Back from the customer: a brand that sells home gadgets only through its own web shop. They want a window cleaning robot for people who can't or won't lean out of a window. They plan 60,000 a year.

What it has to do:
- Hold itself on an upright pane, single to triple glazed, and travel at 60 mm/s or more.
- Wipe to within 10 mm of the frame, corners included.
- Work on framed and frameless panes. It must notice a free edge in time, and push a frame or window handle with no more than 20 N.
- Carry 100 ml of water and mist the glass ahead of itself in both directions of travel.
- Climb even when the buyer has soaped the pane first. They will.
- Run from the brand's approved adapter, 24 V and 72 W, with a round lead of 3.8 mm.
- Stay put for half an hour when the mains fails.
- Survive a fall of 5 m into the brand's safety rope, 4 mm braided polyamide.
- Let itself be carried in one hand, and be pulled off the pane by that hand while it still holds on.

Limits: 250 x 250 mm and 100 mm high in use, 85 mm high when packed, and 1.5 kg filled, without lead and rope. It works outdoors in sun, dust and damp.

Everything goes by parcel post. The boxed robot must survive drops of 0.8 m on any face, and any battery in it must pass UN 38.3. Buyers change the wiping surface by hand. Returned sets are repaired, so drives and any battery must come out without breaking anything.

The maker is an appliance factory with its own toolroom, moulding, machining, electronics and assembly lines. Around it are suppliers of castings, extrusions, sheet metal, stampings, turned and formed parts, springs, rubber, foam, textiles, motors, cells, printing and packaging.

## Design

**Staying on the glass**

1. *Loads.* I plan for 1.3 kg filled, so 13 N of weight. A damp cloth drags with about 7 N (estimate), so climbing takes 20 N. A 5 m fall brings 1.3 x 9.81 x 5 = 64 J. An aged rope of 4.8 N/mm turns that into √(2 x 64 x 4,800) = 780 N; I use 800 N.

2. *Suction, not magnets.* A magnet pair would face gaps from about 4 mm to 40 mm between single and triple glazing, and no one pair suits both. Suction needs only one side of the glass: 2.8 kPa on an effective 0.021 m² gives 59 N. Cloth and seal take about 20 N and the edge probes 2.4 N, which leaves 36.6 N on the drive. It needs a friction of 20 / 36.6 = 0.55. Wiped glass should give 0.8, or 29 N.

3. *Tracks, not turning mop discs.* Two 120 mm discs would fit the 250 mm limit and both wipe and drive, but the machine would then hang on wet fleece, and each worn or soaked cloth would steer differently. Two ribbed silicone belts, 15.5 mm wide and 170 mm apart, keep grip and wiping separate. Their speed difference steers.

4. *Layout.* The shell is 216 mm square, with the fan in the middle, a track above and below it, and a tank at each side. The tanks face the two directions of travel, so each mists ahead without pump or valve: gravity feeds two piezo discs per tank, aimed 20° toward the glass.

**Moving and sucking**

5. *Track drive.* A brushed 370 motor gives 8 mN m at 6,500 rpm. Worm and wheel (1:30), then 14:34 and 12:27, make 164:1. The 110 mm pulley circumference gives 73 mm/s.
   - Needed per track: 10 N x 17.5 mm = 0.18 N m. The belt slips at 0.26 N m.
   - Available: 0.008 x 164 x 0.38 efficiency = 0.5 N m, 0.75 at peak.
   - The 5 mm hexagonal shaft sees 32 MPa of torsion at that peak, between two sintered bushes.
   - A planetary gearbox would need a brake when power fails. The worm's 4.8° lead should lock; test it greased.

6. *Fan.* A closed 68 mm impeller at 18,500 rpm has a tip speed of 66 m/s. An axial wheel of that size and speed would give less than half the pressure. It needs 15 mN m; the brushless motor gives 16.5 mN m on its own ball bearings.

**Edges, frames and handles**

7. *Sprung probes at the corners.* Optical sensors suffer from sun and dust; a magnet on each probe under a Hall sensor doesn't. A probe tip stands 19.5 mm outside the cloth's suction window. It has dropped its full 2.5 mm with about 15 mm left, or 0.2 s.

8. *A floating pad plate.* Cloth, probes and corner rollers sit on one plate that slides ±2 mm. A frame meets the rollers, a handle the plate's rim. After 1.3 mm a microswitch trips, with the shell still 0.4 mm clear. Four springs of 1.8 N/mm take 9.4 N; switch and seal friction bring it to about 15 N. The spring pairs lie on both sides of the middle, so the plate doesn't cock in its guides.

**Rope, handle and mains failure**

9. *Rope.* A swaged stop bears on a 2.5 mm spring steel anchor. Its foot takes 250 N and its three prongs 550 N in the cover's roof; four keys pass that on to the chassis, so the cover's screws bear no shear. At the rope hole, 550 N x 14.9 mm on 14.5 x 2.5 mm gives about 540 MPa, roughly half of what it bears.

10. *Handle.* A rigid grip with finger room would break the packed height. A leather and webbing strap arches 18 mm clear, and its lower cap slides 6.5 mm to let it lie almost flat.

11. *Battery.* On reduced suction, fan and board take about 30 W: 0.85 x 14.8 V x 1.3 Ah / 30 W = 33 min.

**How the pieces are made**

- At 60,000 a year the housings are injection moulded with draft. Chassis, cover, band, pad plate, caps and side trims are ASA; the fan base, which sees no sun, and the chromed bezel are ABS; the cover needs two slides for its side openings, the chassis one.
- Track frames, gear lids, side plates, fan cover and impeller are glass-filled nylon, for stiffness at bearings and screws.
- Worm wheel, output gear, pulleys, rollers and probes are acetal; the middle gear and corner posts are nylon. The wheel's teeth are hobbed after moulding.
- Tanks are copolyester with ultrasonically welded lids. Plugs and disc holders are moulded silicone; belts are pressed round a polyester carcass.
- Motor plates, cap retainer and anchor are stamped; worms are turned; output shafts are cold formed and ground.
- Cloth, hook tape, strap and foam are die cut.
- Bought: motors, battery pack, piezo discs, switches, pressure sensor, bushes, pins, magnets, circlips, vent membranes, strain relief, screws.

**Wiring**

The lead enters beside the rope through a strain relief in an 8 x 7.3 mm hole. Every harness ends in a plug on the main board, which lies round the fan motor. The battery's plug has a fourth, empty way, so it won't enter the fan's header. A slotted rib holds the button's lead away from rotor and belt.

**Assembly and repair**

1. Build and leak-test the tanks; build track modules, fan and corner units.
2. Stick the seal under the chassis; fit pad plate, springs and switches.
3. Add sensor boards, fan, tracks and tanks.
4. Fit main board, lead, anchor and rope, then the battery between foam pads.
5. Plug in the button and screw on the finished cover from below.
6. Snap in the side trims; add plugs and cloth.

For repair, peel off the cloth, prise out the trims and undo four screws. The main board comes off before the fan.

**Check against the brief**

- Holding on any glazing: 29 N of grip against 20 N by estimate; to be tested.
- Speed: met, 73 mm/s against 60.
- Wiping: met along the sides, 4.5 mm from the frame against 10. Missed in the corners, where the rollers leave about 26 x 26 mm. Plate and cloth must run on under raised rollers, with the probes moved inward; the warning time at a free edge then has to be worked out again.
- Free edge: to be tested. Push on a frame: about 15 N at the trip, to be tested; the last 0.7 mm of slide then pass in 10 ms, so the tracks' stopping distance has to be worked out. Climbing leaves only 29 - 13 = 16 N to trip the switch, and the cloth's 7 N of drag leans on the same springs, so false trips are possible; the springs must be matched to the measured drag. Push on a handle: missed where it stands more than 8 mm off the glass, since it can meet the shell first, with up to 29 N, plus the robot's weight on the way down. The plate's rim must rise in front of both end walls to their full height, clear of the mist, and stand 4 mm out from the shell instead of 1.7, for its own 2 mm and the 2 mm of slide. The cloth then ends 6.5 mm from a frame, and the guides have to be worked out for the tilt.
- Water: not shown; 2 x 51 = 102 ml by estimate, against 100, has to be measured. Mist: both ways on level lanes, its reach and width to be tested. Only the lower disc of each tank still sprays once the level falls, so the outlets must move down unless one wets the lane. Missed when climbing, because wet belts would slip and the upper tank's discs lose their water as it empties. Question to the brand: may it climb dry?
- Soaped glass: missed; it slips. Rubber lips must wipe the glass ahead of each belt, though they can't reach the soap it is set down in. Their drag and pressure raise the 0.55 needed, so both have to be measured along with the friction left, from that first spot on; if that falls short, it also needs a stronger fan, for which the adapter has little to spare.
- Adapter: to be tested. Fan 45 W, charging 8 W and mist 6 W leave 13 W. The strain relief fits the 3.8 mm lead. The tracks stay below those 13 W at working load, but take 17 W at rated torque and 2 x 0.49 A x 24 V = 24 W at their drivers' limit. Above 10 W of track power the controller therefore pauses charging and mist: 45 + 24 = 69 W, and 70 W with the board.
- Half an hour without mains: 33 min by estimate with a new pack, but 26 min once it has aged to 80 %, so it must grow or the fan draw less; holding to be tested.
- Fall: anchor met by calculation; the ASA at prongs and keys to be worked out for cold and age; the swaged stop's grip and rope wear at its moulded hole to be tested.
- Carrying: not shown; 18 mm of finger room is tight for large hands. The arch must rise into the 11 mm of height left, with a longer slide. Pulling off: each strap end is sized for 35 N against half of 59 N; to be tested.
- Size: met, 220 x 220 x 89 mm against 250 x 250 x 100. Packed: met, 78 mm against 85, with the probes out and the pad plate settled.
- Mass: met by estimate, 1.3 kg filled against 1.5.
- Sun, dust and damp: to be tested; plain ABS yellows in the sun. It also turns brittle, and cover and chassis carry the rope's pull, so the shell is ASA, at a higher price. The clear tank lids need UV-stabilised copolyester.
- Parcel drops and UN 38.3: to be tested, the drops once a box is designed; the pack holds 19.2 Wh.
- Cloth by hand, and repair: met. Tanks and impeller are welded and are replaced whole.
- Other weak spots: the fan motor has 10 % of torque in hand and its bare steel may rust; the disc seals keep only about 10 % squeeze after creep. The motor must be coated and its torque measured hot; the seals need higher beads.

The model below doesn't have the changes that this list still asks for. These, the other open points and the brand's answer on climbing dry hold up its release.

design.py (build123d, millimetres) builds the pieces and their assembly, and ends with product, the parts list, where each made piece names the folder of its shop programs. Its other words: bodies: what moves as one, the first standing still; joins: how the copies of a body hold; joints: a tree, each at 0 in the pose drawn; stops: copies that meet at the end of a range; couples: gears, screws, belts and cables; followers: pushed along until they touch; rolls: how it runs on the floor; springs: their two ends; cables: drawn only; order: each copy with the way it comes from, and how far; show: about six seconds of the product at work; stands: false if it is held, hung or bolted down; mounted: what a wall, door or bench holds; along: threaded on before the wire is fixed; slings: cloth or cord fast to two bodies; edge: stands at a table's edge; yearly: how many are made in a year; spec: the ratings, loads, sizes and flows of such a product; drives: what moves each axis; tools: tool points with their payload. Part 1 of 4:

FILE: design.py
"""Square window cleaning robot: two tracks, a suction fan, four corner probes and mist on both sides."""

import functools
import math

from build123d import *

# The robot's own axes: X across the front (its travel), Y along the strap, Z away from the glass.

DRAFT, FINE_DRAFT = 1, 0.5  # walls; ribs, bosses and bores
LEAD_IN = 0.3

# Screws for plastics
SMALL_SCREW, SMALL_PILOT, SMALL_CLEAR, SMALL_BOSS = 2.2, 1.75, 2.4, 4.8
LARGE_SCREW, LARGE_PILOT, LARGE_CLEAR, LARGE_BOSS = 2.9, 2.3, 3.2, 6.2
FILLED_PILOT = 2.5  # for the large screw in glass-filled nylon
SHORT, MEDIUM, LONG = 6.5, 9.5, 13
WASHER_D, WASHER_BORE, WASHER_T = 9, 3.2, 0.8  # ISO 7093 M3

# Shell
HALF, CORNER_R, WALL = 108, 9, 2.2
SEAM_Z, SIDE_Z, TOP_Z = 22, 62.2, 67.5
CROWN_R, EDGE_R = 2600, 3.2
RAMP_TOP_X, RAMP_FOOT_X, RAMP_FOOT_Z, RAMP_R = 32.5, 40, 64.8, 8
BAND_W, BAND_T, SEAM_GAP = 62, 2, 0.1
WINDOW_X, WINDOW_L, WINDOW_W = 90.5, 99, 22.5
SLOT_Y, SLOT_Z, SLOT_L, SLOT_W, SLOT_PITCH, SLOTS = 80, 44.5, 18, 1.2, 3, 5
VENT_D, VENT_PITCH, VENT_RINGS, VENT_OPENING = 2, 4.8, 3, 34
PILLAR_X, PILLAR_Y, PILLAR_Z, PILLAR_D, PILLAR_BORE = 94, 71, 48, 11, 7.4
BAND_SCREW_X, BAND_SCREW_Y, BAND_BOSS_Z, CUP_D, CUP_FLOOR = 24, 42, 59.5, 8.6, 1.8
PORT_W, PORT_TOP, CORD_X, CORD_Z = 28, 53.5, 7.5, 47
TRAP_X, TRAP_Y, TRAP_Z, TRAP_W, TRAP_T, TRAP_SLOT, TRAP_REACH = 68, 56, 54, 8, 1.3, 1.8, 4  # a slotted rib grips the button's lead
KEY_YS, KEY_X, KEY_L, KEY_TOP = (18, 60), 104, 10, 30  # lugs of the chassis that take the rope's pull from ribs of the cover

# Strap, caps and button
CAP_W, CAP_WALL, CAP_ROOF, CAP_Z, CAP_TOP, CAP_EDGE_R = 32.4, 1.4, 1.6, 65.6, 73, 1
SEAT_W, SEAT_T, SEAT_END = 33.8, 2, 96.4
UPPER_MOUTH, LOWER_MOUTH, CAP_TRAVEL = 54.5, -68, 6.5
UPPER_BOSSES, THIRD_BOSS = [(-7, 60.5), (7, 60.5)], (0, 89)
LOWER_BOSSES = [(-7, -75), (7, -75)]
RETAINER_L, RETAINER_W, RETAINER_T, RETAINER_PLAY = 23, 9, 1, 0.3
STRAP_W, LEATHER_T, WEBBING_T, STRAP_Z, STRAP_RISE = 29, 1.5, 1.5, 70.2, 18.5
ARCH_R, FOOT_R, ARCH_ANGLE = 67, 33, 24  # in the middle of the leather
STRAP_TOP_END, STRAP_LOW_END, STRAP_HOLE, STRAP_NOTCH = 78, -87.9, 5.7, 15.4
EYELET_BORE, EYELET_D, EYELET_T, EYELET_BITE = 5.1, 9, 0.3, 0.2  # each clamps leather and webbing round a boss
STITCH_X, STITCH_D, STITCH_PITCH, STITCHES = 12, 1.5, 3.3, 39
BUTTON_Y, BUTTON_D, BUTTON_TOP, BUTTON_FLANGE, BUTTON_STEM = 73.5, 11.8, 74.6, 14, 3
BUTTON_PLAY, TACT_TRAVEL, OVERTRAVEL = 0.3, 0.25, 0.3  # the thin board gives the overtravel, at 25 N
BUTTON_TRAVEL = BUTTON_PLAY + TACT_TRAVEL
BEZEL_D, BEZEL_TOP, BEZEL_SEAT, BEZEL_FOOT = 18.5, 74.4, 14.6, 69.5
TACT_H, TACT_BODY_H, TACT_W, TACT_KNOB = 7, 3.5, 6, 3.5
BUTTON_BOARD_Z, BUTTON_BOARD_T, BUTTON_BOARD_SIZE, BUTTON_SCREW_X, BUTTON_LEAD_Y = 58, 0.8, (28, 18), 10.5, -6.5

# Chassis
FLOOR_Z, FLOOR_T = 12, 2
DECK_Z = FLOOR_Z + FLOOR_T
NOTCH, RIB_T, RIM_Z = 85, 1.5, 17
GIRDER_Z = 28  # the ribs that lead the vacuum's 49 N to the tracks
DOME_D, DOME_TOP_D, DOME_Z, INTAKE_D, INTAKE_PITCH, INTAKE_RINGS = 62, 52, 6.5, 2.4, 4.4, 5
TONGUE_Y, TONGUE_T, TONGUE_W, TONGUE_TOP, ROPE_D, LEAD_D = -102.1, 2.2, 44, 55, 4, 3.8
ROPE_STOP_D, ROPE_STOP_L = 8, 12
FALL_LOAD = 800  # N: 1.3 kg that fall the rope's length give 470 N on a new polyamide rope (EA 8 kN), and this on a stiff one (24 kN)
ANCHOR_W, ANCHOR_T, ANCHOR_TOP, ANCHOR_HOLE, ANCHOR_GRIP = 20, 2.5, 63.2, 5.5, 7
PRONG_W, PRONG_H, PRONGS, BOLT_Z, BOLT_D, BOLT_L, BOLT_CLEAR = 4, 2.6, 3, 34, 4, 8, 4.3
GRIP_HOLE, GRIP_FLATS = 8, 7.3  # cut-out of the strain relief bush

# Pad plate, foam and cloth
CLOTH_T, BACKING_T, PLATE_T, PLATE_RIM_Z, FLOAT = 3, 1, 2, 8, 2
BUMPER_X = 109.7  # the plate's rim leans out beyond the shell at both ends of the travel
SETTLE = 0.7  # the plate may sink so far toward the glass, so that the cloth always lies on it
PLATE_TOP = CLOTH_T + PLATE_T
PLATE_WINDOW, CLOTH_WINDOW, CLOTH_HALF = (132, 68), (160, 80), 105.5
TRACK_SLOT, LIP_T, LIP_H = (110, 22), 1.2, 1.5
HOOK_L, HOOK_W, HOOK_T, HOOK_X, HOOK_Y = 128, 14, 0.5, 94, 57
RIBBON_SIZE, RIBBON_Y, PATCH_SIZE, PATCH_AT = (162, 6), 101.7, (22, 28), (70, 81)  # hook tape outside the tracks and at their ends
SEAL_X, SEAL_Y, SEAL_R, SEAL_W, SEAL_T, SEAL_SQUEEZE = 96, 46, 14, 7, 5, 1.7
STRIP_L, STRIP_W, STRIP_T, STRIP_AT = 167, 5, 3, 105  # 1 clear of the plate, so that it takes no load off the tracks
GUIDE_X, GUIDE_Y, GUIDE_D, GUIDE_PLAY, FREE_PLAY = 73, 95, 6.4, 0.3, 1.2  # two diagonal slots guide, the other two only keep
TAB_X, TAB_Y, TAB_T, TAB_W, TAB_TOP = 70, 73.5, 2.5, 7, 21.5
SPRING_YS = (TAB_Y, -57)  # a pair of springs on each side of the middle, so that the plate doesn't cock in its guides
CENTRING_D, CENTRING_WIRE, CENTRING_L, CENTRING_FREE, CENTRING_COILS, CENTRING_Z = 6.5, 0.7, 11, 13.4, 6, 17.6
NIB_D, NIB_L, BRACE_Z, BRACE_ENDS = 4.2, 1.6, 10.5, (52, 57.5)
SWITCH_SIZE, SWITCH_FOOT, SWITCH_PITCH, SWITCH_HOLE, TERMINAL_PITCH = (13.3, 6.5, 5.3), 1.5, 8.3, 2, 5.08
SWITCH_SCREW, SWITCH_PILOT, SWITCH_BOSS = 1.8, 1.4, 4
PLUNGER_X, PLUNGER_D, PLUNGER_FREE, PLUNGER_STROKE, PLUNGER_GAP = -2.8, 1.6, 7.2, 2.1, 0.5

# Corner units
ROLLER_AT, ROLLER_D, ROLLER_Z0, ROLLER_Z1 = 99.5, 21, 2.8, 14.9
POST_D, POST_Z0, POST_Z1, ROOF_Z = 20, 15.3, 18, 18.8
POST_ARM, LEG_Z, LEG_SEAT_D, LEG_SEAT_H, POST_PLAY = 16, 8, 9.4, 2.5, 0.6  # each post stands on the pad plate by a leg
SLEEVE_D, SLEEVE_BORE, SLEEVE_END, SPIGOT_D, SPIGOT_TOP = 10, 7.4, 5.6, 7.6, 23
CLIP_Z, CLIP_GROOVE, CLIP_SLOT, CLIP_ROOM = 6.4, 9.6, 1.1, 17  # DIN 471 10 x 1
FOOT_D, FOOT_ANGLE, TIP_R, FIN_D, FIN_TOP, STEM_D, PROBE_DROP, PROBE_LIFT = 12, 30, 2, 7, 10.5, 4.4, 2.5, 2
FOOT_H = SLEEVE_END - PROBE_LIFT
PROBE_L = SPIGOT_TOP + PROBE_DROP
PROBE_SPRING_D, PROBE_WIRE, PROBE_SPRING_L, PROBE_FREE, PROBE_COILS = 5.6, 0.35, 7, 12.3, 8  # 0.6 N on the glass
DISC_MAGNET = (7, 3, 2)  # the stop disc: 37 mT at the Hall sensor on the glass, 16 mT when the probe has dropped
SENSOR_Z, SENSOR_BOARD_T, SENSOR_BOARD_L, SENSOR_BOARD_W, SENSOR_SCREW_X, SENSOR_LEAD_X = 33, 1, 24.5, 9, 14.5, 21.5
SENSOR_PEG_X, SENSOR_PEG_D, SENSOR_PEG_HOLE = 10.3, 1.3, 1.5

# Track module, in its own axes (x along the track, y away from the glass, z inboard from the belt's middle)
TRACK_Y, PULLEY_X, AXLE_H = 85, 35, 20
BELT_PITCH, PULLEY_TEETH, BELT_W, BELT_BODY, TREAD_GROOVE = 5, 22, 15.5, 2, 1.3
CARCASS_W, CARCASS_T = 12.5, 0.9
PITCH_R = BELT_PITCH * PULLEY_TEETH / math.tau
PULLEY_R = PITCH_R - CARCASS_T / 2
LAND_R = PULLEY_R + 0.02
BELT_TOOTH, PULLEY_GROOVE, TOOTH_ROOT = (2.4, 1.7, 0.8), (3, 2, 1.5), 0.4  # wide end, narrow end, depth; the tooth's straight root
PULLEY_W, FLANGE_D, FLANGE_T, PULLEY_RIM_D, PULLEY_HUB_D, PULLEY_HUB_W, PULLEY_WEB = 8, 38, 1.5, 27.6, 9.6, 6.5, 2
PEG_R, PEG_D = 9.3, 2.5
SHOE_L, SHOE_Y, SHOE_T, FENCE_Y = 30, 4.4, 1.8, 1.8  # a shoe backs the belt's run on the glass, and a fence guides each edge
CHEEK, CHEEK_T, AXLE_BOSS_D, AXLE_BOSS_Z = 10.2, 2.2, 11.6, 6.8
SHAFT_AF, JOURNAL_D, BUSH_D, BUSH_L, IDLER_PIN_D, IDLER_PIN_L = 5, 4, 8, 4, 4, 20
CRUSH_RIBS, BUSH_GRIP, PEG_GRIP = 6, 0.08, 0.2
GEAR_PIN_D, GEAR_PIN_L, GEAR_PIN_Z = 3, 20, 11.2
SLIP, PIN_RUN, END_PLAY = 0.1, 0.15, 0.5  # pins and hexagons in their seats; gears on their pins; pins and shaft lengthwise
WORM_MODULE, WORM_PITCH_D, WORM_L, WHEEL_TEETH = 0.5, 6, 7.5, 30
WORM_NECK_D, WORM_NECK_L, WORM_HUB_L, WORM_PLAY, WORM_KNURL_D, WORM_BACKLASH = 4.6, 2.4, 4, 0.1, 2.04, 0.06
TIP_BUSH_D, TIP_BUSH_L, TIP_FLANGE_D, TIP_FLANGE_T, FORK_T = 4, 3, 5, 0.5, 1.2  # the worm's outer bearing
MID_MODULE, MID_PINION, MID_TEETH = 0.6, 14, 34
OUT_MODULE, OUT_PINION, OUT_TEETH = 0.8, 12, 27
PRESSURE_ANGLE, SHIFT, BACKLASH = 20, 0.3, 0.07
MID_ANGLE, WHEEL_ANGLE = 160, 210  # the way from each axle to the next
GEAR_Z0, MID_Z1, OUT_Z0, OUT_Z1, GEAR_Z1, WHEEL_W = 13.4, 18.5, 19.2, 26.3, 28, 4
CASE_X0, CASE_X1, CASE_Y0, CASE_Y1, CASE_R, CASE_WALL, END_WALL = -6.1, 49, 6, 45, 6, 1.8, 3.7
SPLIT_Z, LID_Z, LID_T, LID_SEAT_Z = 26, 31.5, 2, 30.9
LID_SCREWS = [(44, 40), (8, 40.4), (19.9, 10.4)]
SPACER_X, SPACER_D = 9, 9.4
BEAM_Y0, BEAM_Y1, EAR_X, EAR_Y, EAR_T, EAR_W, FRAME_EAR_Z, PLATE_EAR_Z = 13, 28, 61, 22, 3, 8, 16.4, -6.4
MOTOR_FACE_X, MOTOR_D, MOTOR_L, MOTOR_BOSS, MOTOR_HOLES, MOTOR_SHAFT_D, MOTOR_SHAFT_L = -4.5, 24.4, 30.8, 6.4, 17, 2, 18.5  # type 370
MOTOR_BOSS_L = 1.5
ENCODER_GAP, ENCODER_T, MAGNET_D, MAGNET_T = 2, 1.2, 10, 3
MOTOR_PLATE_L, MOTOR_PLATE_W, MOTOR_PLATE_T, PLATE_GRIP = 29, 10.8, 1, 0.09
MOTOR_RATED, MOTOR_PEAK, MOTOR_RPM, GEARING_YIELD = 0.008, 0.012, 6500, 0.38  # N m; the peak is that of the driver's limit of 0.49 A
TRACK_RATIO = WHEEL_TEETH * MID_TEETH / MID_PINION * OUT_TEETH / OUT_PINION

# Fan
GASKET_D, GASKET_BORE, GASKET_T = 74, 62, 3
FAN_D, FAN_WALL, FAN_Z0, FAN_SPLIT, FAN_Z1, INLET_D = 86, 2, 16.1, 25, 33.5, 22
FAN_EAR_R, FAN_EAR_ANGLES, FAN_EAR_D, FAN_EAR_T = 47.5, (30, 150, 210, 330), 8, 2
IMPELLER_D, EYE_D, SHROUD_Z, SHROUD_T, BLADE_H, BLADE_T, BLADES, BACK_T, GROOVE_DEPTH = 68, 26, 18.9, 1.5, 6, 1.2, 9, 1.5, 0.8
VANES, OUTLETS, OUTLET_R, OUTLET_W = 11, 6, 37.5, 5
FAN_MOTOR_D, FAN_MOTOR_H, FAN_STATOR_D, FAN_SHAFT_D, KNURL_D, FAN_HUB_D, FAN_HUB_Z = 28, 24, 22, 3.17, 3.24, 8, 21.5
FAN_HOLES, FAN_HOLE_DEPTH = [(8, 0), (0, 9.5), (-8, 0), (0, -9.5)], 4  # frame 2212: M3 on a cross of 16 x 19
FAN_PLATE_D, FAN_PLATE_T = 27, 0.8  # spreads the screws' 2 kN to 4 MPa
IMPELLER_BORE = 3.15  # reamed; the knurl bites into it
SHEAR_DEPTH, SHEAR_GRIP = 0.5, 0.25  # the shear joint of the ultrasonic weld

# Tanks and spray
TANK_L, TANK_W, TANK_R, TANK_WALL, TANK_Z0, TANK_Z1 = 110, 26.4, 4, 1.5, 24.5, 57.2
TANK_EAR_X, TANK_EAR_Y, TANK_EAR_D, TANK_EAR_T = 95.5, 59.5, 8, 2
BREATHER_AT, BREATHER_HOLE, BREATHER_D, BREATHER_T = (85.5, 40), 1.5, 7.6, 0.25
WINDOW_Z, WINDOW_T = 62.4, 2
DIRECTOR_W, DIRECTOR_H, DIRECTOR_DRAFT = 0.6, 0.4, 30  # the ridge that melts in the ultrasonic weld
FILLER_Y, FILLER_D, PLUG_D, PLUG_TIP_Y, PLUG_TIP_D, PLUG_T, PLUG_SUNK, PLUG_STEM = 38.2, 10, 18.4, 24.4, 6, 1.7, 0.8, 4.6
SPRAY_Y, SPRAY_Z, SPRAY_X, SPRAY_L, SPRAY_W = -26, 40.5, 107.7, 57, 30
RECESS_L, RECESS_W, RECESS_DEPTH, RECESS_DRAFT, INSERT_WALL, INSERT_FLANGE = 49, 23, 10, 3, 1.5, 2
SPRAY_TILT, INSERT_FLOOR, INSERT_SEAT_T = 20, 3.4, 2  # the mist meets the glass 110 ahead
NOZZLE_PITCH, NOZZLE_D, DISC_D, DISC_T = 28, 7, 16, 0.8
HOLDER_L, HOLDER_W, HOLDER_ROOM, HOLDER_PLAY, OUTLET_D = 48, 21, 4.9, 0.25, 8
HOLDER_BORE, HOLDER_LIP, HOLDER_GRIP = 13, 0.8, 0.1  # a groove holds each disc by its rim alone
BEAD_D, BEAD_W, BEAD_SQUEEZE = 14.6, 1.2, 0.6  # only the beads are squeezed
BAY_RIB_H = 5  # backs the boss of the nozzle cap's screw
NOZZLE_CAP_L, NOZZLE_CAP_W, BARB_W, BARB_CATCH, BARB_END = 50.6, 25.6, 8, 0.45, 104
INSERT_BACK, TANK_FACE = -INSERT_FLOOR, -INSERT_FLOOR - HOLDER_ROOM  # along the nozzles, from the recess's floor
INSERT_SEAT_X = SPRAY_X - RECESS_DEPTH - INSERT_SEAT_T / math.cos(math.radians(SPRAY_TILT))  # where the nozzle cap's screw clamps
INSERT_ROOT_X = SPRAY_X - RECESS_DEPTH + TANK_FACE / math.cos(math.radians(SPRAY_TILT))  # where its boss stands on the tank
DISC_FACE = INSERT_BACK - HOLDER_PLAY - HOLDER_LIP

# Battery and main board
BATTERY_X, BATTERY_SIZE, BATTERY_Z, PAD_SIZE, POCKET_TOP = 61.5, (21, 68, 34), 15.5, (18, 58, 2), 32
BOARD_X0, BOARD_X1, BOARD_HALF, BOARD_Z, BOARD_T, BOARD_BORE = -68, 44, 45, 38, 1.6, 36
BOARD_SCREWS = [(-63, -40), (-63, 40), (28, -40), (28, 40)]
BARB_AT, BARB_D, BARB_TOP, TUBE_D, TUBE_Z0, TUBE_Z1, GAUGE_SIZE = (-57, 2), 3.2, 22, 5, 16, 34, (7, 7, 3.5)
GAUGE_PORT_L = 5.5
SOCKET_H = 8
SOCKETS = {  # reference: series, poles, x, y, angle
    "J1": ("XH", 2, -3, -39, 0),  # lead
    "J2": ("XH", 4, 39, 13.25, 90),  # battery; the fourth way is empty, and keeps its plug out of the fan's header
    "J3": ("XH", 3, 30, -5, 90),  # fan motor
    "J4": ("PH", 5, -34, 40, 0),  # upper track
    "J5": ("PH", 5, 12, -40, 0),  # lower track
    "J6": ("PH", 3, 15, 40, 0),  # edge sensors, anticlockwise from the upper right
    "J7": ("PH", 3, -50, 40, 0),
    "J8": ("PH", 3, -50, -40, 0),
    "J9": ("PH", 3, 39, -30, 90),
    "J10": ("PH", 2, 39, -2, 90),  # bump switches
    "J11": ("PH", 2, -63, -29, 90),
    "J12": ("PH", 4, 39, -16, 90),  # right and left atomisers
    "J13": ("PH", 4, -63, -16, 90),
    "J14": ("PH", 4, 0, 40, 0),  # button board
}
SOCKET_PITCH = {"PH": 2, "XH": 2.5}


def toward(start, length, angle):
    return start[0] + length * math.cos(math.radians(angle)), start[1] + length * math.sin(math.radians(angle))


def four(x, y):
    return [(x, y), (-x, y), (-x, -y), (x, -y)]


HANG = ROLLER_AT + ROLLER_D / 2  # the robot's middle above the lower window frame
OUT_AT = (PULLEY_X, AXLE_H)
IDLER_AT = (-PULLEY_X, AXLE_H)
MID_AT = toward(OUT_AT, OUT_MODULE * (OUT_TEETH + OUT_PINION) / 2, MID_ANGLE)
WHEEL_AT = toward(MID_AT, MID_MODULE * (MID_TEETH + MID_PINION) / 2, WHEEL_ANGLE)
WORM_Y = WHEEL_AT[1] + (WORM_MODULE * WHEEL_TEETH + WORM_PITCH_D) / 2
WORM_LEAD = math.pi * WORM_MODULE
LEAD_ANGLE = math.degrees(math.atan(WORM_MODULE / WORM_PITCH_D))
SPACERS = [(-SPACER_X, AXLE_H), (SPACER_X, AXLE_H)]
FAN_EARS = [toward((0, 0), FAN_EAR_R, angle) for angle in FAN_EAR_ANGLES]
TRACK_BOSSES = four(EAR_X, TRACK_Y - FRAME_EAR_Z) + four(EAR_X, TRACK_Y - PLATE_EAR_Z)
SWITCH_X, SWITCH_Y = TAB_X + TAB_T / 2 + PLUNGER_GAP + PLUNGER_FREE, -TAB_Y - PLUNGER_X  # the lowest tabs work the switches, the others the springs
SWITCH_HOLES = [(side * SWITCH_X, SWITCH_Y + end * SWITCH_PITCH / 2) for side in (1, -1) for end in (-1, 1)]
LEG_AT = ROLLER_AT - POST_ARM / math.sqrt(2)
SPRING_WALL_X = TAB_X + TAB_T / 2 + CENTRING_L
SPRING_PLACES = [(side, y) for y in SPRING_YS for side in (1, -1)]
SEAT_UNDER_Z = CAP_Z - SEAT_T
RETAINER_Z = SEAT_UNDER_Z - RETAINER_PLAY
ANCHOR_Y = TONGUE_Y + TONGUE_T / 2
PRONG_XS = [(k - (PRONGS - 1) / 2) * (ANCHOR_W - PRONG_W) / (PRONGS - 1) for k in range(PRONGS)]
KEYS = [(side * KEY_X, y) for side in (1, -1) for y in KEY_YS]
BUTTON_SCREWS = [(-BUTTON_SCREW_X, BUTTON_Y), (BUTTON_SCREW_X, BUTTON_Y)]

# Frames of the units, in the robot's axes
BOTH = [Rot(0, 0, 0), Rot(0, 0, 180)]
TRACKS = [half * Pos(0, TRACK_Y) * Rot(90, 0, 0) for half in BOTH]
CORNERS = [Rot(0, 0, angle) * Pos(ROLLER_AT, ROLLER_AT) * Rot(0, 0, 225) for angle in (0, 90, 180, 270)]
SIDES = [Plane((0, 0, 0), x_dir=(0, side, 0), z_dir=(side, 0, 0)).location for side in (1, -1)]  # z points out through a side wall
SPRAYS = [Pos(0, SPRAY_Y, SPRAY_Z) * side for side in SIDES]
FLOOR = Pos(0, 0, SPRAY_X - RECESS_DEPTH) * Rot(SPRAY_TILT, 0, 0)  # of a spray insert; z points along the mist
JETS = [spray * FLOOR for spray in SPRAYS]
PORT = Pos(0, 0, CORD_Z) * Rot(90, 0, 0)  # z points out through the lower wall


# ---------------------------------------------------------------- outlines and features


def panel(x0, x1, y0, y1, r=0):
    with BuildSketch() as outline:
        with Locations(((x0 + x1) / 2, (y0 + y1) / 2)):
            RectangleRounded(abs(x1 - x0), abs(y1 - y0), r) if r else Rectangle(abs(x1 - x0), abs(y1 - y0))
    return outline.sketch


def centred(x, y, r=0):
    return panel(-x / 2, x / 2, -y / 2, y / 2, r)


def oblong(length, width, angle=0, at=(0, 0)):
    with BuildSketch() as outline:
        with Locations(at):
            SlotOverall(length, width, rotation=angle)
    return outline.sketch


def pad(outline, z0, z1, draft=FINE_DRAFT, mode=Mode.ADD):
    """Extrudes an outline from z0 up or down to z1; it narrows by the draft on the way."""
    with BuildPart() as feature:
        for face in outline.faces():
            extrude(face, abs(z1 - z0), dir=(0, 0, 1), taper=draft)
        if z1 < z0:
            mirror(about=Plane.XY, mode=Mode.REPLACE)
    add(Pos(0, 0, z0) * feature.part, mode=mode)


def turned(*profile, mode=Mode.ADD):
    """Revolves a profile of (radius, z) about the Z axis."""
    with BuildPart() as feature:
        with BuildSketch(Plane.XZ):
            with BuildLine():
                Polyline(*profile, close=True)
            make_face()
        revolve(axis=Axis.Z)
    add(feature.part, mode=mode)


def lean(height, draft=FINE_DRAFT):
    return abs(height) * math.tan(math.radians(draft))


def boss(d, z0, z1, draft=FINE_DRAFT, mode=Mode.ADD):
    """A round boss or hole, d across at z0, that narrows toward z1."""
    turned((0, z0), (d / 2, z0), (d / 2 - lean(z1 - z0, draft), z1), (0, z1), mode=mode)


def bore(d, z0, z1, draft=FINE_DRAFT):
    """A cored hole with a lead-in at its mouth z0."""
    step = math.copysign(LEAD_IN, z1 - z0)
    turned((0, z0), (d / 2 + LEAD_IN, z0), (d / 2, z0 + step), (d / 2 - lean(z1 - z0, draft), z1), (0, z1), mode=Mode.SUBTRACT)


def hole(d, z0, z1):
    boss(d, z0, z1, 0, Mode.SUBTRACT)


def rings(pitch, count, start=0):
    """Places on concentric rings of 6, 12, 18 and so on."""
    return [toward((0, 0), ring * pitch, start + 60 * k / ring) for ring in range(1, count + 1) for k in range(6 * ring)]


def hexagon(across_flats):
    with BuildSketch() as outline:
        RegularPolygon(across_flats / 2, 6, major_radius=False)
    return outline.sketch


def gear_outline(module, teeth, shift=0, thinner=BACKLASH):
    """Involute teeth, the first on +X."""
    angle, pitch = math.radians(PRESSURE_ANGLE), module * teeth / 2
    base, root, tip = pitch * math.cos(angle), pitch - module * (1.25 - shift), pitch + module * (1 + shift)
    involute = lambda r: math.tan(math.acos(min(base / r, 1))) - math.acos(min(base / r, 1))
    half = (module * (math.pi / 2 + 2 * shift * math.tan(angle)) - thinner) / (2 * pitch) + involute(pitch)
    start = max(root, base)
    flank = lambda r, side: toward((0, 0), r, side * math.degrees(half - involute(r)))
    with BuildSketch() as tooth:
        with BuildLine():
            for side in (-1, 1):
                ThreePointArc(flank(start, side), flank((start + tip) / 2, side), flank(tip, side))
            Line(flank(tip, -1), flank(tip, 1))
            Polyline(flank(start, -1), flank(root - 0.3, -1), flank(root - 0.3, 1), flank(start, 1))
        make_face()
    with BuildSketch() as outline:
        Circle(root)
        with PolarLocations(0, teeth):
            add(tooth.sketch)
    return outline.sketch


def mesh(turn, teeth, other_teeth, way):
    """The angle at which a gear stands in mesh with one that is turned by turn and lies against way."""
    return way + 180 + 180 / other_teeth - (turn - way) * teeth / other_teeth


# ---------------------------------------------------------------- cover, band, strap and button


def shell_outline(inset=0):
    return centred(2 * (HALF - inset), 2 * (HALF - inset), CORNER_R - inset)


@functools.cache
def skin(inset=0):
    """The outer body, or the same less a wall: a raised middle with two ramps, crowned along Y."""
    beyond = HALF + 5
    side_z = SIDE_Z - (beyond - HALF) * (RAMP_FOOT_Z - SIDE_Z) / (HALF - RAMP_FOOT_X)
    shift = inset * (TOP_Z - RAMP_FOOT_Z) / (RAMP_FOOT_X - RAMP_TOP_X) / 2
    right = [(RAMP_TOP_X - shift, TOP_Z - inset), (RAMP_FOOT_X - shift, RAMP_FOOT_Z - inset), (beyond, side_z - inset), (beyond, 0)]
    crown, sweep_angle = Axis((0, 0, TOP_Z - CROWN_R), (1, 0, 0)), math.degrees(beyond / CROWN_R) + 0.1
    with BuildSketch(Plane.XZ) as section:
        Polygon(*reversed(right), *[(-x, z) for x, z in right], align=None)
        fillet([v for v in section.vertices() if abs(v.X) < HALF], RAMP_R)
    with BuildPart() as body:
        pad(shell_outline(inset), SEAM_Z, TOP_Z + 5, DRAFT)
        revolve(section.sketch.rotate(crown, -sweep_angle), crown, 2 * sweep_angle, mode=Mode.INTERSECT)
        walls = [f for f in body.faces() if f.bounding_box().min.Z < SEAM_Z + 1]
        fillet([e for f in walls for e in f.edges() if e.bounding_box().min.Z > SEAM_Z + 1], max(EDGE_R - inset, 0.8))
    return body.part


def channel(width, depth):
    """A strip along the band, as deep as depth under the skin."""
    with BuildPart() as strip:
        pad(centred(width, 3 * HALF), TOP_Z + 1, SEAM_Z - 1)
        add(skin(depth), mode=Mode.SUBTRACT)
    return strip.part


def cap_outline(width, mouth, end):
    """Square at the strap's mouth and round at the far end."""
    if end < 0:
        return cap_outline(width, -mouth, -end).rotate(Axis.Z, 180)
    middle = end - width / 2
    with BuildSketch() as outline:
        with BuildLine():
            Polyline((-width / 2, middle), (-width / 2, mouth), (width / 2, mouth), (width / 2, middle))
            ThreePointArc((width / 2, middle), (0, end), (-width / 2, middle))
        make_face()
    return outline.sketch


def seat_outlines(inset=0):
    return [cap_outline(SEAT_W - 2 * inset, UPPER_MOUTH + inset, SEAT_END - inset), cap_outline(SEAT_W - 2 * inset, LOWER_MOUTH - inset, inset - SEAT_END)]


def cord_port(mode=Mode.SUBTRACT):
    pad(panel(-PORT_W / 2, PORT_W / 2, -HALF - 2, -HALF + 7), SEAM_Z, PORT_TOP, DRAFT, mode)


def side_openings(mode=Mode.SUBTRACT, start=HALF + 0.5, end=HALF - WALL - 1.2):
    # the nozzle opening and five vent slots in each side wall
    with Locations(*SPRAYS):
        pad(oblong(SPRAY_L, SPRAY_W), start, end, DRAFT if end < start else 0, mode)
    with Locations(*[Pos(0, SLOT_Y, SLOT_Z + (k - (SLOTS - 1) / 2) * SLOT_PITCH) * side for side in SIDES for k in range(SLOTS)]):
        pad(oblong(SLOT_L, SLOT_W), start, end, DRAFT if end < start else 0, mode)


def anchor_forks():
    """Three slotted ribs between roof and wall lead the rope anchor's prongs into the roof."""
    mouth, front, back = ANCHOR_TOP - ANCHOR_GRIP, ANCHOR_Y - 0.05, ANCHOR_Y + ANCHOR_T + 0.25
    with BuildPart() as forks:
        with Locations(*[(x - CORD_X, 0) for x in PRONG_XS]):
            pad(panel(-RIB_T / 2, RIB_T / 2, 3.8 - HALF, back + 3), ANCHOR_TOP - 1.1, mouth)
        with BuildSketch(Plane.YZ):
            Polygon((front - 0.5, mouth), (back + 1.5, mouth), (back, mouth + 2.5), (back - 0.05, ANCHOR_TOP), (front + 0.05, ANCHOR_TOP), (front, mouth + 0.7), align=None)
        extrude(amount=PORT_W, both=True, mode=Mode.SUBTRACT)
    return forks.part


def prong_slots(mode=Mode.SUBTRACT):
    """The prongs bear in the plane of the roof, under the band."""
    with Locations(*[(x - CORD_X, ANCHOR_Y) for x in PRONG_XS]):
        pad(panel(-PRONG_W / 2 - 0.4, PRONG_W / 2 + 0.4, -0.03, ANCHOR_T + 0.25), ANCHOR_TOP - PRONG_H, ANCHOR_TOP + 1, mode=mode)


def wire_trap():
    """Grips the button's four cores two by two, so that their slack reaches neither the fan's rotor nor the belt."""
    mouth, floor, half = TRAP_Z - TRAP_REACH, TRAP_Z + 1.1, TRAP_SLOT / 2
    right = [(half + 1, mouth), (half + lean(TRAP_REACH), mouth + 1.2), (half, floor)]
    with BuildPart() as trap:
        pad(centred(TRAP_W, TRAP_T), SIDE_Z, mouth)
        with BuildSketch(Plane.XZ):
            Polygon(*right, *[(-x, z) for x, z in reversed(right)], align=None)
        extrude(amount=TRAP_T, both=True, mode=Mode.SUBTRACT)
    return trap.part


def make_cover():
    with BuildPart() as room:
        add(skin(WALL))
        add(channel(BAND_W + 2 * WALL, BAND_T + WALL), mode=Mode.SUBTRACT)
    with BuildPart() as cover:
        add(skin())
        add(room.part, mode=Mode.SUBTRACT)
        add(channel(BAND_W + 2 * SEAM_GAP, BAND_T), mode=Mode.SUBTRACT)
        for seat, pocket in zip(seat_outlines(), seat_outlines(SEAT_T)):  # the caps' seats show through the band
            pad(seat, SEAT_UNDER_Z - 0.7, CAP_Z)
            pad(pocket, SEAT_UNDER_Z - 3, SEAT_UNDER_Z, DRAFT, Mode.SUBTRACT)
        with Locations((WINDOW_X, 0), (-WINDOW_X, 0)):
            pad(oblong(WINDOW_L, WINDOW_W, 90), SIDE_Z + 2, SIDE_Z - 3, DRAFT, Mode.SUBTRACT)
        side_openings()
        cord_port()
        boss(VENT_OPENING, TOP_Z, TOP_Z - 5, DRAFT, Mode.SUBTRACT)
        with Locations(*four(PILLAR_X, PILLAR_Y)):
            boss(LARGE_BOSS, SIDE_Z - 1.4, PILLAR_Z)
            bore(LARGE_PILOT, PILLAR_Z, SIDE_Z - 2.2)
        with Locations(*four(BAND_SCREW_X, BAND_SCREW_Y)):  # cups for the band's bosses
            boss(CUP_D, TOP_Z - 3.5, BAND_BOSS_Z - CUP_FLOOR)
            boss(SMALL_BOSS + 0.4, TOP_Z, BAND_BOSS_Z, mode=Mode.SUBTRACT)
            hole(SMALL_CLEAR, BAND_BOSS_Z - CUP_FLOOR, BAND_BOSS_Z)
        with Locations(*BUTTON_SCREWS):
            boss(SMALL_BOSS, SEAT_UNDER_Z, BUTTON_BOARD_Z)
            bore(SMALL_PILOT, BUTTON_BOARD_Z, SEAT_UNDER_Z + 0.5)
        with Locations((0, BUTTON_Y)):  # the button's stop
            boss(BUTTON_FLANGE, CAP_Z, BEZEL_FOOT - 1.2 - BUTTON_TRAVEL - OVERTRAVEL)
            boss(BUTTON_FLANGE - 3, BEZEL_FOOT, SEAT_UNDER_Z, mode=Mode.SUBTRACT)
        with Locations(*UPPER_BOSSES, THIRD_BOSS):
            hole(SMALL_CLEAR, SEAT_UNDER_Z, CAP_Z)
        with Locations(*[(x, y - CAP_TRAVEL / 2) for x, y in LOWER_BOSSES]):  # the lower cap's guide slots
            pad(oblong(SMALL_BOSS + 0.2 + CAP_TRAVEL, SMALL_BOSS + 0.4, 90), CAP_Z, SEAT_UNDER_Z, 0, Mode.SUBTRACT)
        with Locations(*[(BATTERY_X, y * BATTERY_SIZE[1] / 4) for y in (-1, 0, 1)]):  # ribs on the battery's pad
            pad(centred(PAD_SIZE[0] - 2, RIB_T), SIDE_Z + 1, BATTERY_Z + BATTERY_SIZE[2] + 0.7 * PAD_SIZE[2])
        for x, y in KEYS:
            with Locations((x, y + SEAM_GAP + RIB_T / 2)):
                pad(panel(math.copysign(-0.2, x), math.copysign(WALL, x), -RIB_T / 2 - 0.2, RIB_T / 2 + 0.2), SIDE_Z - 1.6, SEAM_Z + 1)
        with Locations((TRAP_X, TRAP_Y)):
            add(wire_trap())
        add(anchor_forks())
        prong_slots()
    return cover.part


def make_band():
    with BuildPart() as band:
        add(channel(BAND_W - SEAM_GAP, BAND_T))
        add(skin(), mode=Mode.INTERSECT)
        for seat in seat_outlines(-2 * SEAM_GAP):
            pad(seat, TOP_Z, SEAT_UNDER_Z - 1, mode=Mode.SUBTRACT)
        cord_port()
        with Locations((0, 0), *rings(VENT_PITCH, VENT_RINGS, 90)):
            boss(VENT_D, TOP_Z + 0.5, TOP_Z - BAND_T - 0.5, DRAFT, Mode.SUBTRACT)
        with Locations(*four(BAND_SCREW_X, BAND_SCREW_Y)):
            boss(SMALL_BOSS, TOP_Z - BAND_T, BAND_BOSS_Z)
            bore(SMALL_PILOT, BAND_BOSS_Z, TOP_Z - BAND_T)
    return band.part


def cap_shell(mouth, end):
    """A hollow cap, open to the strap."""
    way = math.copysign(1, end)
    with BuildPart() as cap:
        pad(cap_outline(CAP_W, mouth, end), CAP_Z, CAP_TOP, DRAFT)
        fillet(cap.edges().group_by(Axis.Z)[-1], CAP_EDGE_R)
        pad(cap_outline(CAP_W - 2 * CAP_WALL, mouth + way * CAP_WALL, end - way * CAP_WALL), CAP_Z, CAP_TOP - CAP_ROOF, mode=Mode.SUBTRACT)
        pad(panel(CAP_WALL - CAP_W / 2, CAP_W / 2 - CAP_WALL, mouth - way, mouth + way * 3), CAP_Z, STRAP_Z + 0.15, mode=Mode.SUBTRACT)
    return cap.part


def make_upper_cap():
    with BuildPart() as cap:
        add(cap_shell(UPPER_MOUTH, SEAT_END - (SEAT_W - CAP_W) / 2))
        with Locations(*UPPER_BOSSES, THIRD_BOSS):
            boss(SMALL_BOSS, CAP_TOP - CAP_ROOF, CAP_Z)
            bore(SMALL_PILOT, CAP_Z, CAP_TOP - CAP_ROOF)
        with Locations((0, BUTTON_Y)):
            boss(BEZEL_SEAT + 2.4, CAP_TOP - CAP_ROOF, STRAP_Z)
            hole(BEZEL_SEAT, STRAP_Z, CAP_TOP)
    return cap.part


def make_lower_cap():
    with BuildPart() as cap:
        add(cap_shell(LOWER_MOUTH, CAP_TRAVEL - SEAT_END + 0.1))
        with Locations(*LOWER_BOSSES):  # they run in the cover's slots
            boss(SMALL_BOSS + 0.1, CAP_TOP - CAP_ROOF, RETAINER_Z)
            bore(SMALL_PILOT, RETAINER_Z, CAP_TOP - CAP_ROOF)
    return cap.part


def make_cap_retainer():
    with BuildPart() as retainer:
        with BuildSketch():
            RectangleRounded(RETAINER_L, RETAINER_W, 3)
            with Locations(*[(x, 0) for x, _ in LOWER_BOSSES], (0, 0)):
                Circle(SMALL_CLEAR / 2, mode=Mode.SUBTRACT)
        extrude(amount=RETAINER_T)
    return retainer.part


ARCH_Y = (UPPER_MOUTH + LOWER_MOUTH) / 2
ARCH_SLOPE = (STRAP_RISE - (ARCH_R + FOOT_R) * (1 - math.cos(math.radians(ARCH_ANGLE)))) / math.sin(math.radians(ARCH_ANGLE))
ARCH_RUN = (ARCH_R + FOOT_R) * math.sin(math.radians(ARCH_ANGLE)) + ARCH_SLOPE * math.cos(math.radians(ARCH_ANGLE))


def arch_point(along, depth=0):
    """y, z and tilt of the strap, so far along the middle of the leather from the crest and so deep under it."""
    turn, far = math.radians(ARCH_ANGLE), abs(along)
    crest, slope = min(far / ARCH_R, turn), min(max(far - ARCH_R * turn, 0), ARCH_SLOPE)
    rest = max(far - ARCH_R * turn - ARCH_SLOPE, 0)
    tilt = crest - min(rest / FOOT_R, turn)
    run = ARCH_R * math.sin(crest) + slope * math.cos(turn) + FOOT_R * (math.sin(crest) - math.sin(tilt)) + max(rest - FOOT_R * turn, 0)
    drop = ARCH_R * (1 - math.cos(crest)) + slope * math.sin(turn) + FOOT_R * (math.cos(tilt) - math.cos(crest))
    side = math.copysign(1, along)
    return ARCH_Y + side * (run - depth * math.sin(tilt)), STRAP_Z - LEATHER_T / 2 + STRAP_RISE - drop - depth * math.cos(tilt), -side * math.degrees(tilt)


STITCH_PLACES = [(k - (STITCHES - 1) / 2) * STITCH_PITCH for k in range(STITCHES)]


def strap_outline():
    # the strap as seen from the front
    with BuildSketch() as outline:
        add(cap_outline(STRAP_W, STRAP_TOP_END, STRAP_LOW_END))
        add(oblong(2 * STRAP_NOTCH, STRAP_NOTCH, 90, (0, BUTTON_Y + STRAP_NOTCH / 2)), mode=Mode.SUBTRACT)
        with Locations(*UPPER_BOSSES, *LOWER_BOSSES):
            Circle(STRAP_HOLE / 2, mode=Mode.SUBTRACT)
    return outline.sketch


def strap_layer(depth, thickness):
    turn = math.radians(ARCH_ANGLE)
    crest, slope, foot = ARCH_R * turn, ARCH_R * turn + ARCH_SLOPE, (ARCH_R + FOOT_R) * turn + ARCH_SLOPE
    with BuildPart() as layer:
        with BuildSketch(Plane.YZ):
            with BuildLine():
                for under in (depth, depth + thickness):
                    at = lambda along: arch_point(along, under)[:2]
                    ThreePointArc(at(-crest), at(0), at(crest))
                    for side in (-1, 1):
                        Line(at(side * crest), at(side * slope))
                        ThreePointArc(at(side * slope), at(side * (slope + foot) / 2), at(side * foot))
                        Line(at(side * foot), at(side * HALF))
                for side in (-1, 1):
                    Line(arch_point(side * HALF, depth)[:2], arch_point(side * HALF, depth + thickness)[:2])
            make_face()
        extrude(amount=STRAP_W, both=True)
        extrude(strap_outline(), STRAP_Z + 2 * STRAP_RISE, dir=(0, 0, 1), mode=Mode.INTERSECT)
    return layer.part


def make_strap():
    with BuildPart() as strap:
        add(strap_layer(-LEATHER_T / 2, LEATHER_T))
        with Locations(*[Location((x, y, z), (tilt, 0, 0)) for x in (-STITCH_X, STITCH_X) for y, z, tilt in map(arch_point, STITCH_PLACES)]):
            hole(STITCH_D, LEATHER_T, -LEATHER_T)
    return strap.part


def make_strap_webbing():
    return strap_layer(LEATHER_T / 2, WEBBING_T)


def make_eyelet():
    top, bottom = STRAP_Z - EYELET_BITE, STRAP_Z - LEATHER_T - WEBBING_T + EYELET_BITE
    inner, barrel, rim = EYELET_BORE / 2, STRAP_HOLE / 2, EYELET_D / 2
    with BuildPart() as eyelet:  # as set
        turned((inner, bottom - EYELET_T), (rim, bottom - EYELET_T), (rim, bottom), (barrel, bottom), (barrel, top), (rim, top), (rim, top + EYELET_T), (inner, top + EYELET_T))
    return eyelet.part


def make_bezel():
    inside, seat = BUTTON_D / 2 + 0.2, BEZEL_SEAT / 2 - 0.05
    with BuildPart() as bezel:
        turned((inside, BEZEL_FOOT), (seat - LEAD_IN, BEZEL_FOOT), (seat, BEZEL_FOOT + 0.7), (seat, CAP_TOP), (BEZEL_D / 2, CAP_TOP),
               (BEZEL_D / 2, CAP_TOP + 0.5), (inside + 0.8, BEZEL_TOP), (inside + lean(BEZEL_TOP - BEZEL_FOOT), BEZEL_TOP))
    return bezel.part


def make_button():
    flange_z = BEZEL_FOOT - 1.2
    with BuildPart() as button:
        boss(BUTTON_FLANGE, flange_z, BEZEL_FOOT, 0)
        boss(BUTTON_D + 0.1, BEZEL_FOOT, BUTTON_TOP)
        fillet(button.edges().group_by(Axis.Z)[-1], 0.5)
        boss(BUTTON_D - 2.6, flange_z, BUTTON_TOP - 1.6, mode=Mode.SUBTRACT)
        boss(BUTTON_STEM, BUTTON_TOP - 1.6, BUTTON_BOARD_Z + TACT_H + BUTTON_PLAY)
    return button.part


# ---------------------------------------------------------------- tanks and spray


def tank_outline(inset=0):
    return centred(TANK_W - 2 * inset, TANK_L - 2 * inset, TANK_R - inset)


SHELF_Y = SPRAY_Y + RECESS_L / 2 + INSERT_WALL + 1.5  # the nozzle bay reaches up to here
TANK_ENDS = [Pos(WINDOW_X, 0) * half * Pos(TANK_EAR_X - WINDOW_X, 0) for half in BOTH]
NOZZLES = [(-NOZZLE_PITCH / 2, 0), (NOZZLE_PITCH / 2, 0)]


def keep_before(frame, z, mode=Mode.INTERSECT):
    """Keeps what lies beyond z in a frame, or takes it away."""
    with Locations(frame):
        pad(centred(3 * HALF, 3 * HALF), z, HALF, 0, mode)


def nozzle_bay():
    """The room for holder and insert, cut into the tank from its outer side."""
    with BuildPart() as bay:
        with Locations(SIDES[0]):
            pad(panel(-TANK_L, SHELF_Y, TANK_Z0 - 5, TANK_Z1 - TANK_WALL), HALF, WINDOW_X - TANK_W / 2)
        keep_before(JETS[0], TANK_FACE)
    return bay.part


def outlets():
    """The two holes through the bay's slanted wall."""
    with BuildPart() as pins:
        with Locations(*[SPRAYS[0] * Pos((FLOOR * Pos(x, y, TANK_FACE)).position) for x, y in NOZZLES]):
            boss(OUTLET_D - 0.4, OUTLET_D / 2, -OUTLET_D / 2)
        keep_before(JETS[0], TANK_FACE - TANK_WALL)
    return pins.part


def bay_block(wall):
    """The nozzle bay with its walls, as the water sees it."""
    with BuildPart() as block:
        pad(panel(0, HALF, -TANK_L, SHELF_Y + wall + lean(TANK_Z1 - TANK_Z0)), TANK_Z0, TANK_Z1)
        keep_before(JETS[0], TANK_FACE - wall)
    return block.part

def bay_rib():
    """Keeps the bay's slanted wall flat under the seal; the water passes behind it."""
    with BuildPart() as rib:
        with Locations((WINDOW_X, SPRAY_Y)):
            pad(centred(TANK_W, RIB_T), TANK_Z0, TANK_Z1 - LEAD_IN)
        keep_before(JETS[0], TANK_FACE - TANK_WALL - BAY_RIB_H)
    return rib.part


def make_right_tank():
    with BuildPart() as water:
        with Locations((WINDOW_X, 0)):
            pad(tank_outline(TANK_WALL), TANK_Z1, TANK_Z0 + TANK_WALL)
        add(bay_block(TANK_WALL), mode=Mode.SUBTRACT)
        add(bay_rib(), mode=Mode.SUBTRACT)
    with BuildPart() as ear:  # over it the wall leans the other way, for the mould
        with BuildSketch(Plane.YZ):
            end = TANK_L / 2
            Polygon((end - TANK_WALL, TANK_Z0), (end + lean(TANK_Z1 - TANK_Z0), TANK_Z0), (end, TANK_Z1), (end - TANK_WALL, TANK_Z1), align=None)
        extrude(amount=TANK_EAR_D / 2, both=True)
        pad(cap_outline(TANK_EAR_D, end - 1, TANK_EAR_Y + TANK_EAR_D / 2), TANK_Z0, TANK_Z0 + TANK_EAR_T, 0)
        with Locations((0, TANK_EAR_Y)):
            hole(LARGE_CLEAR, TANK_Z0, TANK_Z0 + TANK_EAR_T)
    with BuildPart() as tank:
        with Locations((WINDOW_X, 0)):
            pad(tank_outline(), TANK_Z1, TANK_Z0)
        add(nozzle_bay(), mode=Mode.SUBTRACT)
        with Locations(*TANK_ENDS):
            add(ear.part)
        add(water.part, mode=Mode.SUBTRACT)
        with Locations(BREATHER_AT):  # air follows the water through a membrane
            hole(BREATHER_HOLE, TANK_Z0, TANK_Z0 + TANK_WALL)
        add(outlets(), mode=Mode.SUBTRACT)
        with Locations(SPRAYS[0]):
            boss(SMALL_BOSS + 0.4, INSERT_ROOT_X - 1.2, INSERT_SEAT_X)
            bore(SMALL_PILOT, INSERT_SEAT_X, INSERT_ROOT_X)
            _, edge, root = (FLOOR * Pos(0, HOLDER_W / 2 + 0.1, TANK_FACE)).position
            roof = TANK_Z1 - TANK_WALL - SPRAY_Z + 0.3
            with GridLocations(HOLDER_W, 0, 2, 1):  # two stepped ribs clock the holder and the nozzle cap
                pad(panel(-RIB_T / 2, RIB_T / 2, edge, roof), root - 0.2, root + 3.5)
                pad(panel(0.1 - RIB_T / 2, RIB_T / 2 - 0.1, NOZZLE_CAP_W / 2 + 0.2, roof), root + 3.5, root + 6.5)
    return tank.part


def make_left_tank():
    with BuildPart() as tank:
        add(mirror(make_right_tank(), Plane.YZ, mode=Mode.PRIVATE))
    return tank.part


TANK_EARS = [(side * x, y) for side in (1, -1) for x, y in ((TANK_EAR_X, TANK_EAR_Y), (2 * WINDOW_X - TANK_EAR_X, -TANK_EAR_Y))]


def teardrop(grow=0, longer=0):
    """The plug's outline about the filler, its tip toward -Y."""
    big, small, apart = PLUG_D / 2 + grow, PLUG_TIP_D / 2 + grow, FILLER_Y - PLUG_TIP_Y + longer
    angle = -math.degrees(math.asin((big - small) / apart))
    with BuildSketch() as outline:
        with BuildLine():
            ThreePointArc(toward((0, 0), big, angle), (0, big), toward((0, 0), big, 180 - angle))
            ThreePointArc(toward((0, -apart), small, angle), (0, -apart - small), toward((0, -apart), small, 180 - angle))
            for way in (angle, 180 - angle):
                Line(toward((0, 0), big, way), toward((0, -apart), small, way))
        make_face()
    return outline.sketch


def make_tank_lid():
    length, width = WINDOW_L - 4 * SEAM_GAP, WINDOW_W - 4 * SEAM_GAP
    with BuildPart() as lid:
        pad(tank_outline(), TANK_Z1, TANK_Z1 + TANK_WALL, DRAFT)
        pad(oblong(length, width, 90), TANK_Z1 + TANK_WALL, WINDOW_Z, DRAFT)
        fillet(lid.edges().group_by(Axis.Z)[-1], 0.8)
        pad(tank_outline((TANK_WALL - DIRECTOR_W) / 2), TANK_Z1, TANK_Z1 - DIRECTOR_H, DIRECTOR_DRAFT)  # the energy director runs all round
        pad(tank_outline((TANK_WALL + DIRECTOR_W) / 2 - lean(DIRECTOR_H, DIRECTOR_DRAFT)), TANK_Z1 - DIRECTOR_H, TANK_Z1, DIRECTOR_DRAFT, Mode.SUBTRACT)
        lip = TANK_W / 2 - TANK_WALL - SEAM_GAP  # centres the lid for welding
        pad(panel(-lip, lip, SHELF_Y + 2 * TANK_WALL, TANK_L / 2 - TANK_WALL - SEAM_GAP, TANK_R - TANK_WALL), TANK_Z1, TANK_Z1 - 1, DRAFT)
        pad(panel(1.2 - lip, lip - 1.2, 0, TANK_L / 2 - TANK_WALL - 1.3, 1.3), TANK_Z1 - 1, TANK_Z1, DRAFT, Mode.SUBTRACT)
        pad(oblong(length - 2 * TANK_WALL, width - 2 * TANK_WALL, 90), TANK_Z1, WINDOW_Z - WINDOW_T, DRAFT, Mode.SUBTRACT)
        with Locations((0, FILLER_Y)):
            pad(teardrop(0.2, 1.5), WINDOW_Z, WINDOW_Z - PLUG_SUNK, DRAFT, Mode.SUBTRACT)
            boss(FILLER_D + 2.6, WINDOW_Z - WINDOW_T, WINDOW_Z - PLUG_SUNK - 3, DRAFT)
            bore(FILLER_D, WINDOW_Z - PLUG_SUNK, WINDOW_Z - PLUG_SUNK - 3)
    return lid.part


def make_plug():
    stem = FILLER_D / 2 + 0.3
    with BuildPart() as plug:
        pad(teardrop(), 0, PLUG_T, 0)
        fillet(plug.edges().group_by(Axis.Z)[-1], 0.9)
        turned((stem - 1.6, 0), (stem, 0), (stem, -3.1), (stem + 0.2, -3.5), (stem - 0.8, -PLUG_STEM), (stem - 1.6, -PLUG_STEM))
    return plug.part


def make_nozzle_cap():
    """The floor of the recess; it clamps holder and discs to the tank, which is then tight by itself."""
    deep, head = SPRAY_X - 2 * RECESS_DEPTH, INSERT_SEAT_X + INSERT_SEAT_T
    with BuildPart() as cap:
        pad(oblong(NOZZLE_CAP_L + 0.2, NOZZLE_CAP_W + 0.2), deep, SPRAY_X)
        keep_before(FLOOR, INSERT_BACK)
        keep_before(FLOOR, 0, Mode.SUBTRACT)
        with Locations(*[FLOOR * Pos(*nozzle) for nozzle in NOZZLES]):
            boss(NOZZLE_D + 2 * lean(INSERT_FLOOR, SPRAY_TILT + 5), 0, INSERT_BACK, SPRAY_TILT + 5, Mode.SUBTRACT)
        boss(SMALL_BOSS + 3.4, INSERT_SEAT_X, head, DRAFT)  # square seats for the screw's head and the tank's boss
        keep_before(FLOOR, INSERT_BACK)
        boss(SMALL_BOSS + 0.2, SPRAY_X, head, DRAFT, Mode.SUBTRACT)
        boss(SMALL_BOSS + 1.1, deep, INSERT_SEAT_X, DRAFT, Mode.SUBTRACT)
        boss(SMALL_BOSS + 0.6, head - 0.6, INSERT_SEAT_X, DRAFT)
        hole(SMALL_CLEAR, INSERT_SEAT_X, head)
    return cap.part


def catch_x(side):
    """Just behind the cover's wall, at the upper or lower edge of the nozzle opening."""
    return HALF - WALL - lean(SPRAY_Z + side * SPRAY_W / 2 - SEAM_Z, DRAFT) - 0.05


def make_spray_insert():
    """A trim ring without a floor: it snaps into the cover and stops on the nozzle cap, and is prised out before the cover is lifted."""
    deep, edge, back = SPRAY_X - 2 * RECESS_DEPTH, SPRAY_W / 2 - 0.3, SPRAY_X - INSERT_FLANGE
    with BuildPart() as insert:
        pad(oblong(SPRAY_L - 0.5, SPRAY_W - 0.5), SPRAY_X, back, DRAFT)
        pad(oblong(SPRAY_L - 3, SPRAY_W - 3), SPRAY_X, SPRAY_X - 0.3, 0, Mode.SUBTRACT)  # a fine rim stands round the face
        pad(oblong(RECESS_L + 2 * INSERT_WALL, RECESS_W + 2 * INSERT_WALL), SPRAY_X - 1, deep, RECESS_DRAFT)
        for side in (1, -1):  # a barb on each long side, where the ring gives
            crest, root = SPRAY_W / 2 + BARB_CATCH, RECESS_W / 2 + 0.8
            with BuildSketch(Plane.YZ):
                Polygon(*[(side * y, x) for y, x in ((root, back), (root, BARB_END), (edge, BARB_END), (crest, catch_x(side) - 0.3), (crest, catch_x(side) - 0.15), (edge, catch_x(side)), (edge, back))][::side], align=None)
            extrude(amount=BARB_W / 2, both=True)
        keep_before(FLOOR, SEAM_GAP)
        pad(oblong(RECESS_L, RECESS_W), SPRAY_X, deep, RECESS_DRAFT, Mode.SUBTRACT)
    return insert.part


def make_atomiser_holder():
    back, front = TANK_FACE + HOLDER_PLAY, INSERT_BACK - HOLDER_PLAY
    inner, outer = (BEAD_D - BEAD_W) / 2, (BEAD_D + BEAD_W) / 2
    with BuildPart() as holder:
        pad(oblong(HOLDER_L, HOLDER_W), back, front, DRAFT)
        pad(oblong(SMALL_BOSS + 2.7, SMALL_BOSS + 0.6, 90, (0, -lean((back + front) / 2, SPRAY_TILT))), back, front, 0, Mode.SUBTRACT)  # the tank's boss passes at a slant
        with Locations(*NOZZLES):
            hole(HOLDER_BORE, back, front)
            hole(DISC_D, DISC_FACE - DISC_T + HOLDER_GRIP, DISC_FACE - HOLDER_GRIP)
            for root, crest in ((back, TANK_FACE - BEAD_SQUEEZE), (front, INSERT_BACK + BEAD_SQUEEZE)):  # beads on tank and cap, in line with the disc's rim
                turned((inner - 0.1, root), (outer + 0.1, root), (outer - 0.1, crest), (inner + 0.1, crest))
            pad(panel(-1, 1, -HOLDER_W, 0), INSERT_BACK + BEAD_SQUEEZE, DISC_FACE - 2 * HOLDER_GRIP, 0, Mode.SUBTRACT)  # for the leads, on the dry side
    return holder.part


def make_atomiser():
    with BuildPart() as disc:  # a steel mesh with its piezo ring
        boss(DISC_D, DISC_FACE - DISC_T, DISC_FACE, 0)
        hole(NOZZLE_D, DISC_FACE - DISC_T + 0.2, DISC_FACE)
    return disc.part


def make_breather():
    with BuildPart() as membrane:
        boss(BREATHER_D, 0, -BREATHER_T, 0)
    return membrane.part


# ---------------------------------------------------------------- chassis, pad plate and corners


def well_outline(grow=0):
    """The opening for one track module."""
    reach = PULLEY_X + AXLE_H + 1.5 + grow
    with BuildSketch() as outline:
        add(panel(-reach, reach, TRACK_Y - CHEEK - CHEEK_T - 0.6 - grow, TRACK_Y + CHEEK + CHEEK_T + 0.6 + grow))
        add(panel(CASE_X0 - 0.8 - grow, CASE_X1 + 0.8 + grow, TRACK_Y - LID_Z - LID_T - 0.8 - grow, TRACK_Y))
    return outline.sketch


def corner_squares(start, inset, r):
    """What lies of the shell's outline beyond start, in all four corners."""
    with BuildSketch() as outline:
        with PolarLocations(0, 4):
            add(panel(start, 2 * HALF, start, 2 * HALF, r))
        add(shell_outline(inset), mode=Mode.INTERSECT)
    return outline.sketch


def cord_holes(mode=Mode.SUBTRACT, reach=TONGUE_T):
    with BuildSketch() as holes:
        with Locations((CORD_X, 0)):
            Circle(GRIP_HOLE / 2)
        Rectangle(PORT_W, GRIP_FLATS, mode=Mode.INTERSECT)
        with Locations((-CORD_X, 0)):
            Circle(ROPE_D / 2 + 0.4)
        with Locations((-CORD_X, BOLT_Z - CORD_Z)):
            Circle(BOLT_CLEAR / 2)
    with Locations(PORT):
        pad(holes.sketch, -TONGUE_Y - TONGUE_T / 2, reach - TONGUE_Y, 0, mode)


def spring_nib(x, y, way):
    with Locations(Location((x, y, CENTRING_Z), (0, 90 * way, 0))):
        boss(NIB_D, -0.3, NIB_L, 10)


def leg_rooms(grow=0):
    """Where the legs of the corner posts travel with the pad plate."""
    reach = LEG_SEAT_D / 2 - 0.8 + POST_PLAY + grow
    with BuildSketch() as outline:
        with Locations(*four(LEG_AT, LEG_AT)):
            RectangleRounded(2 * (reach + FLOAT), 2 * reach, 1 + grow)
    return outline.sketch
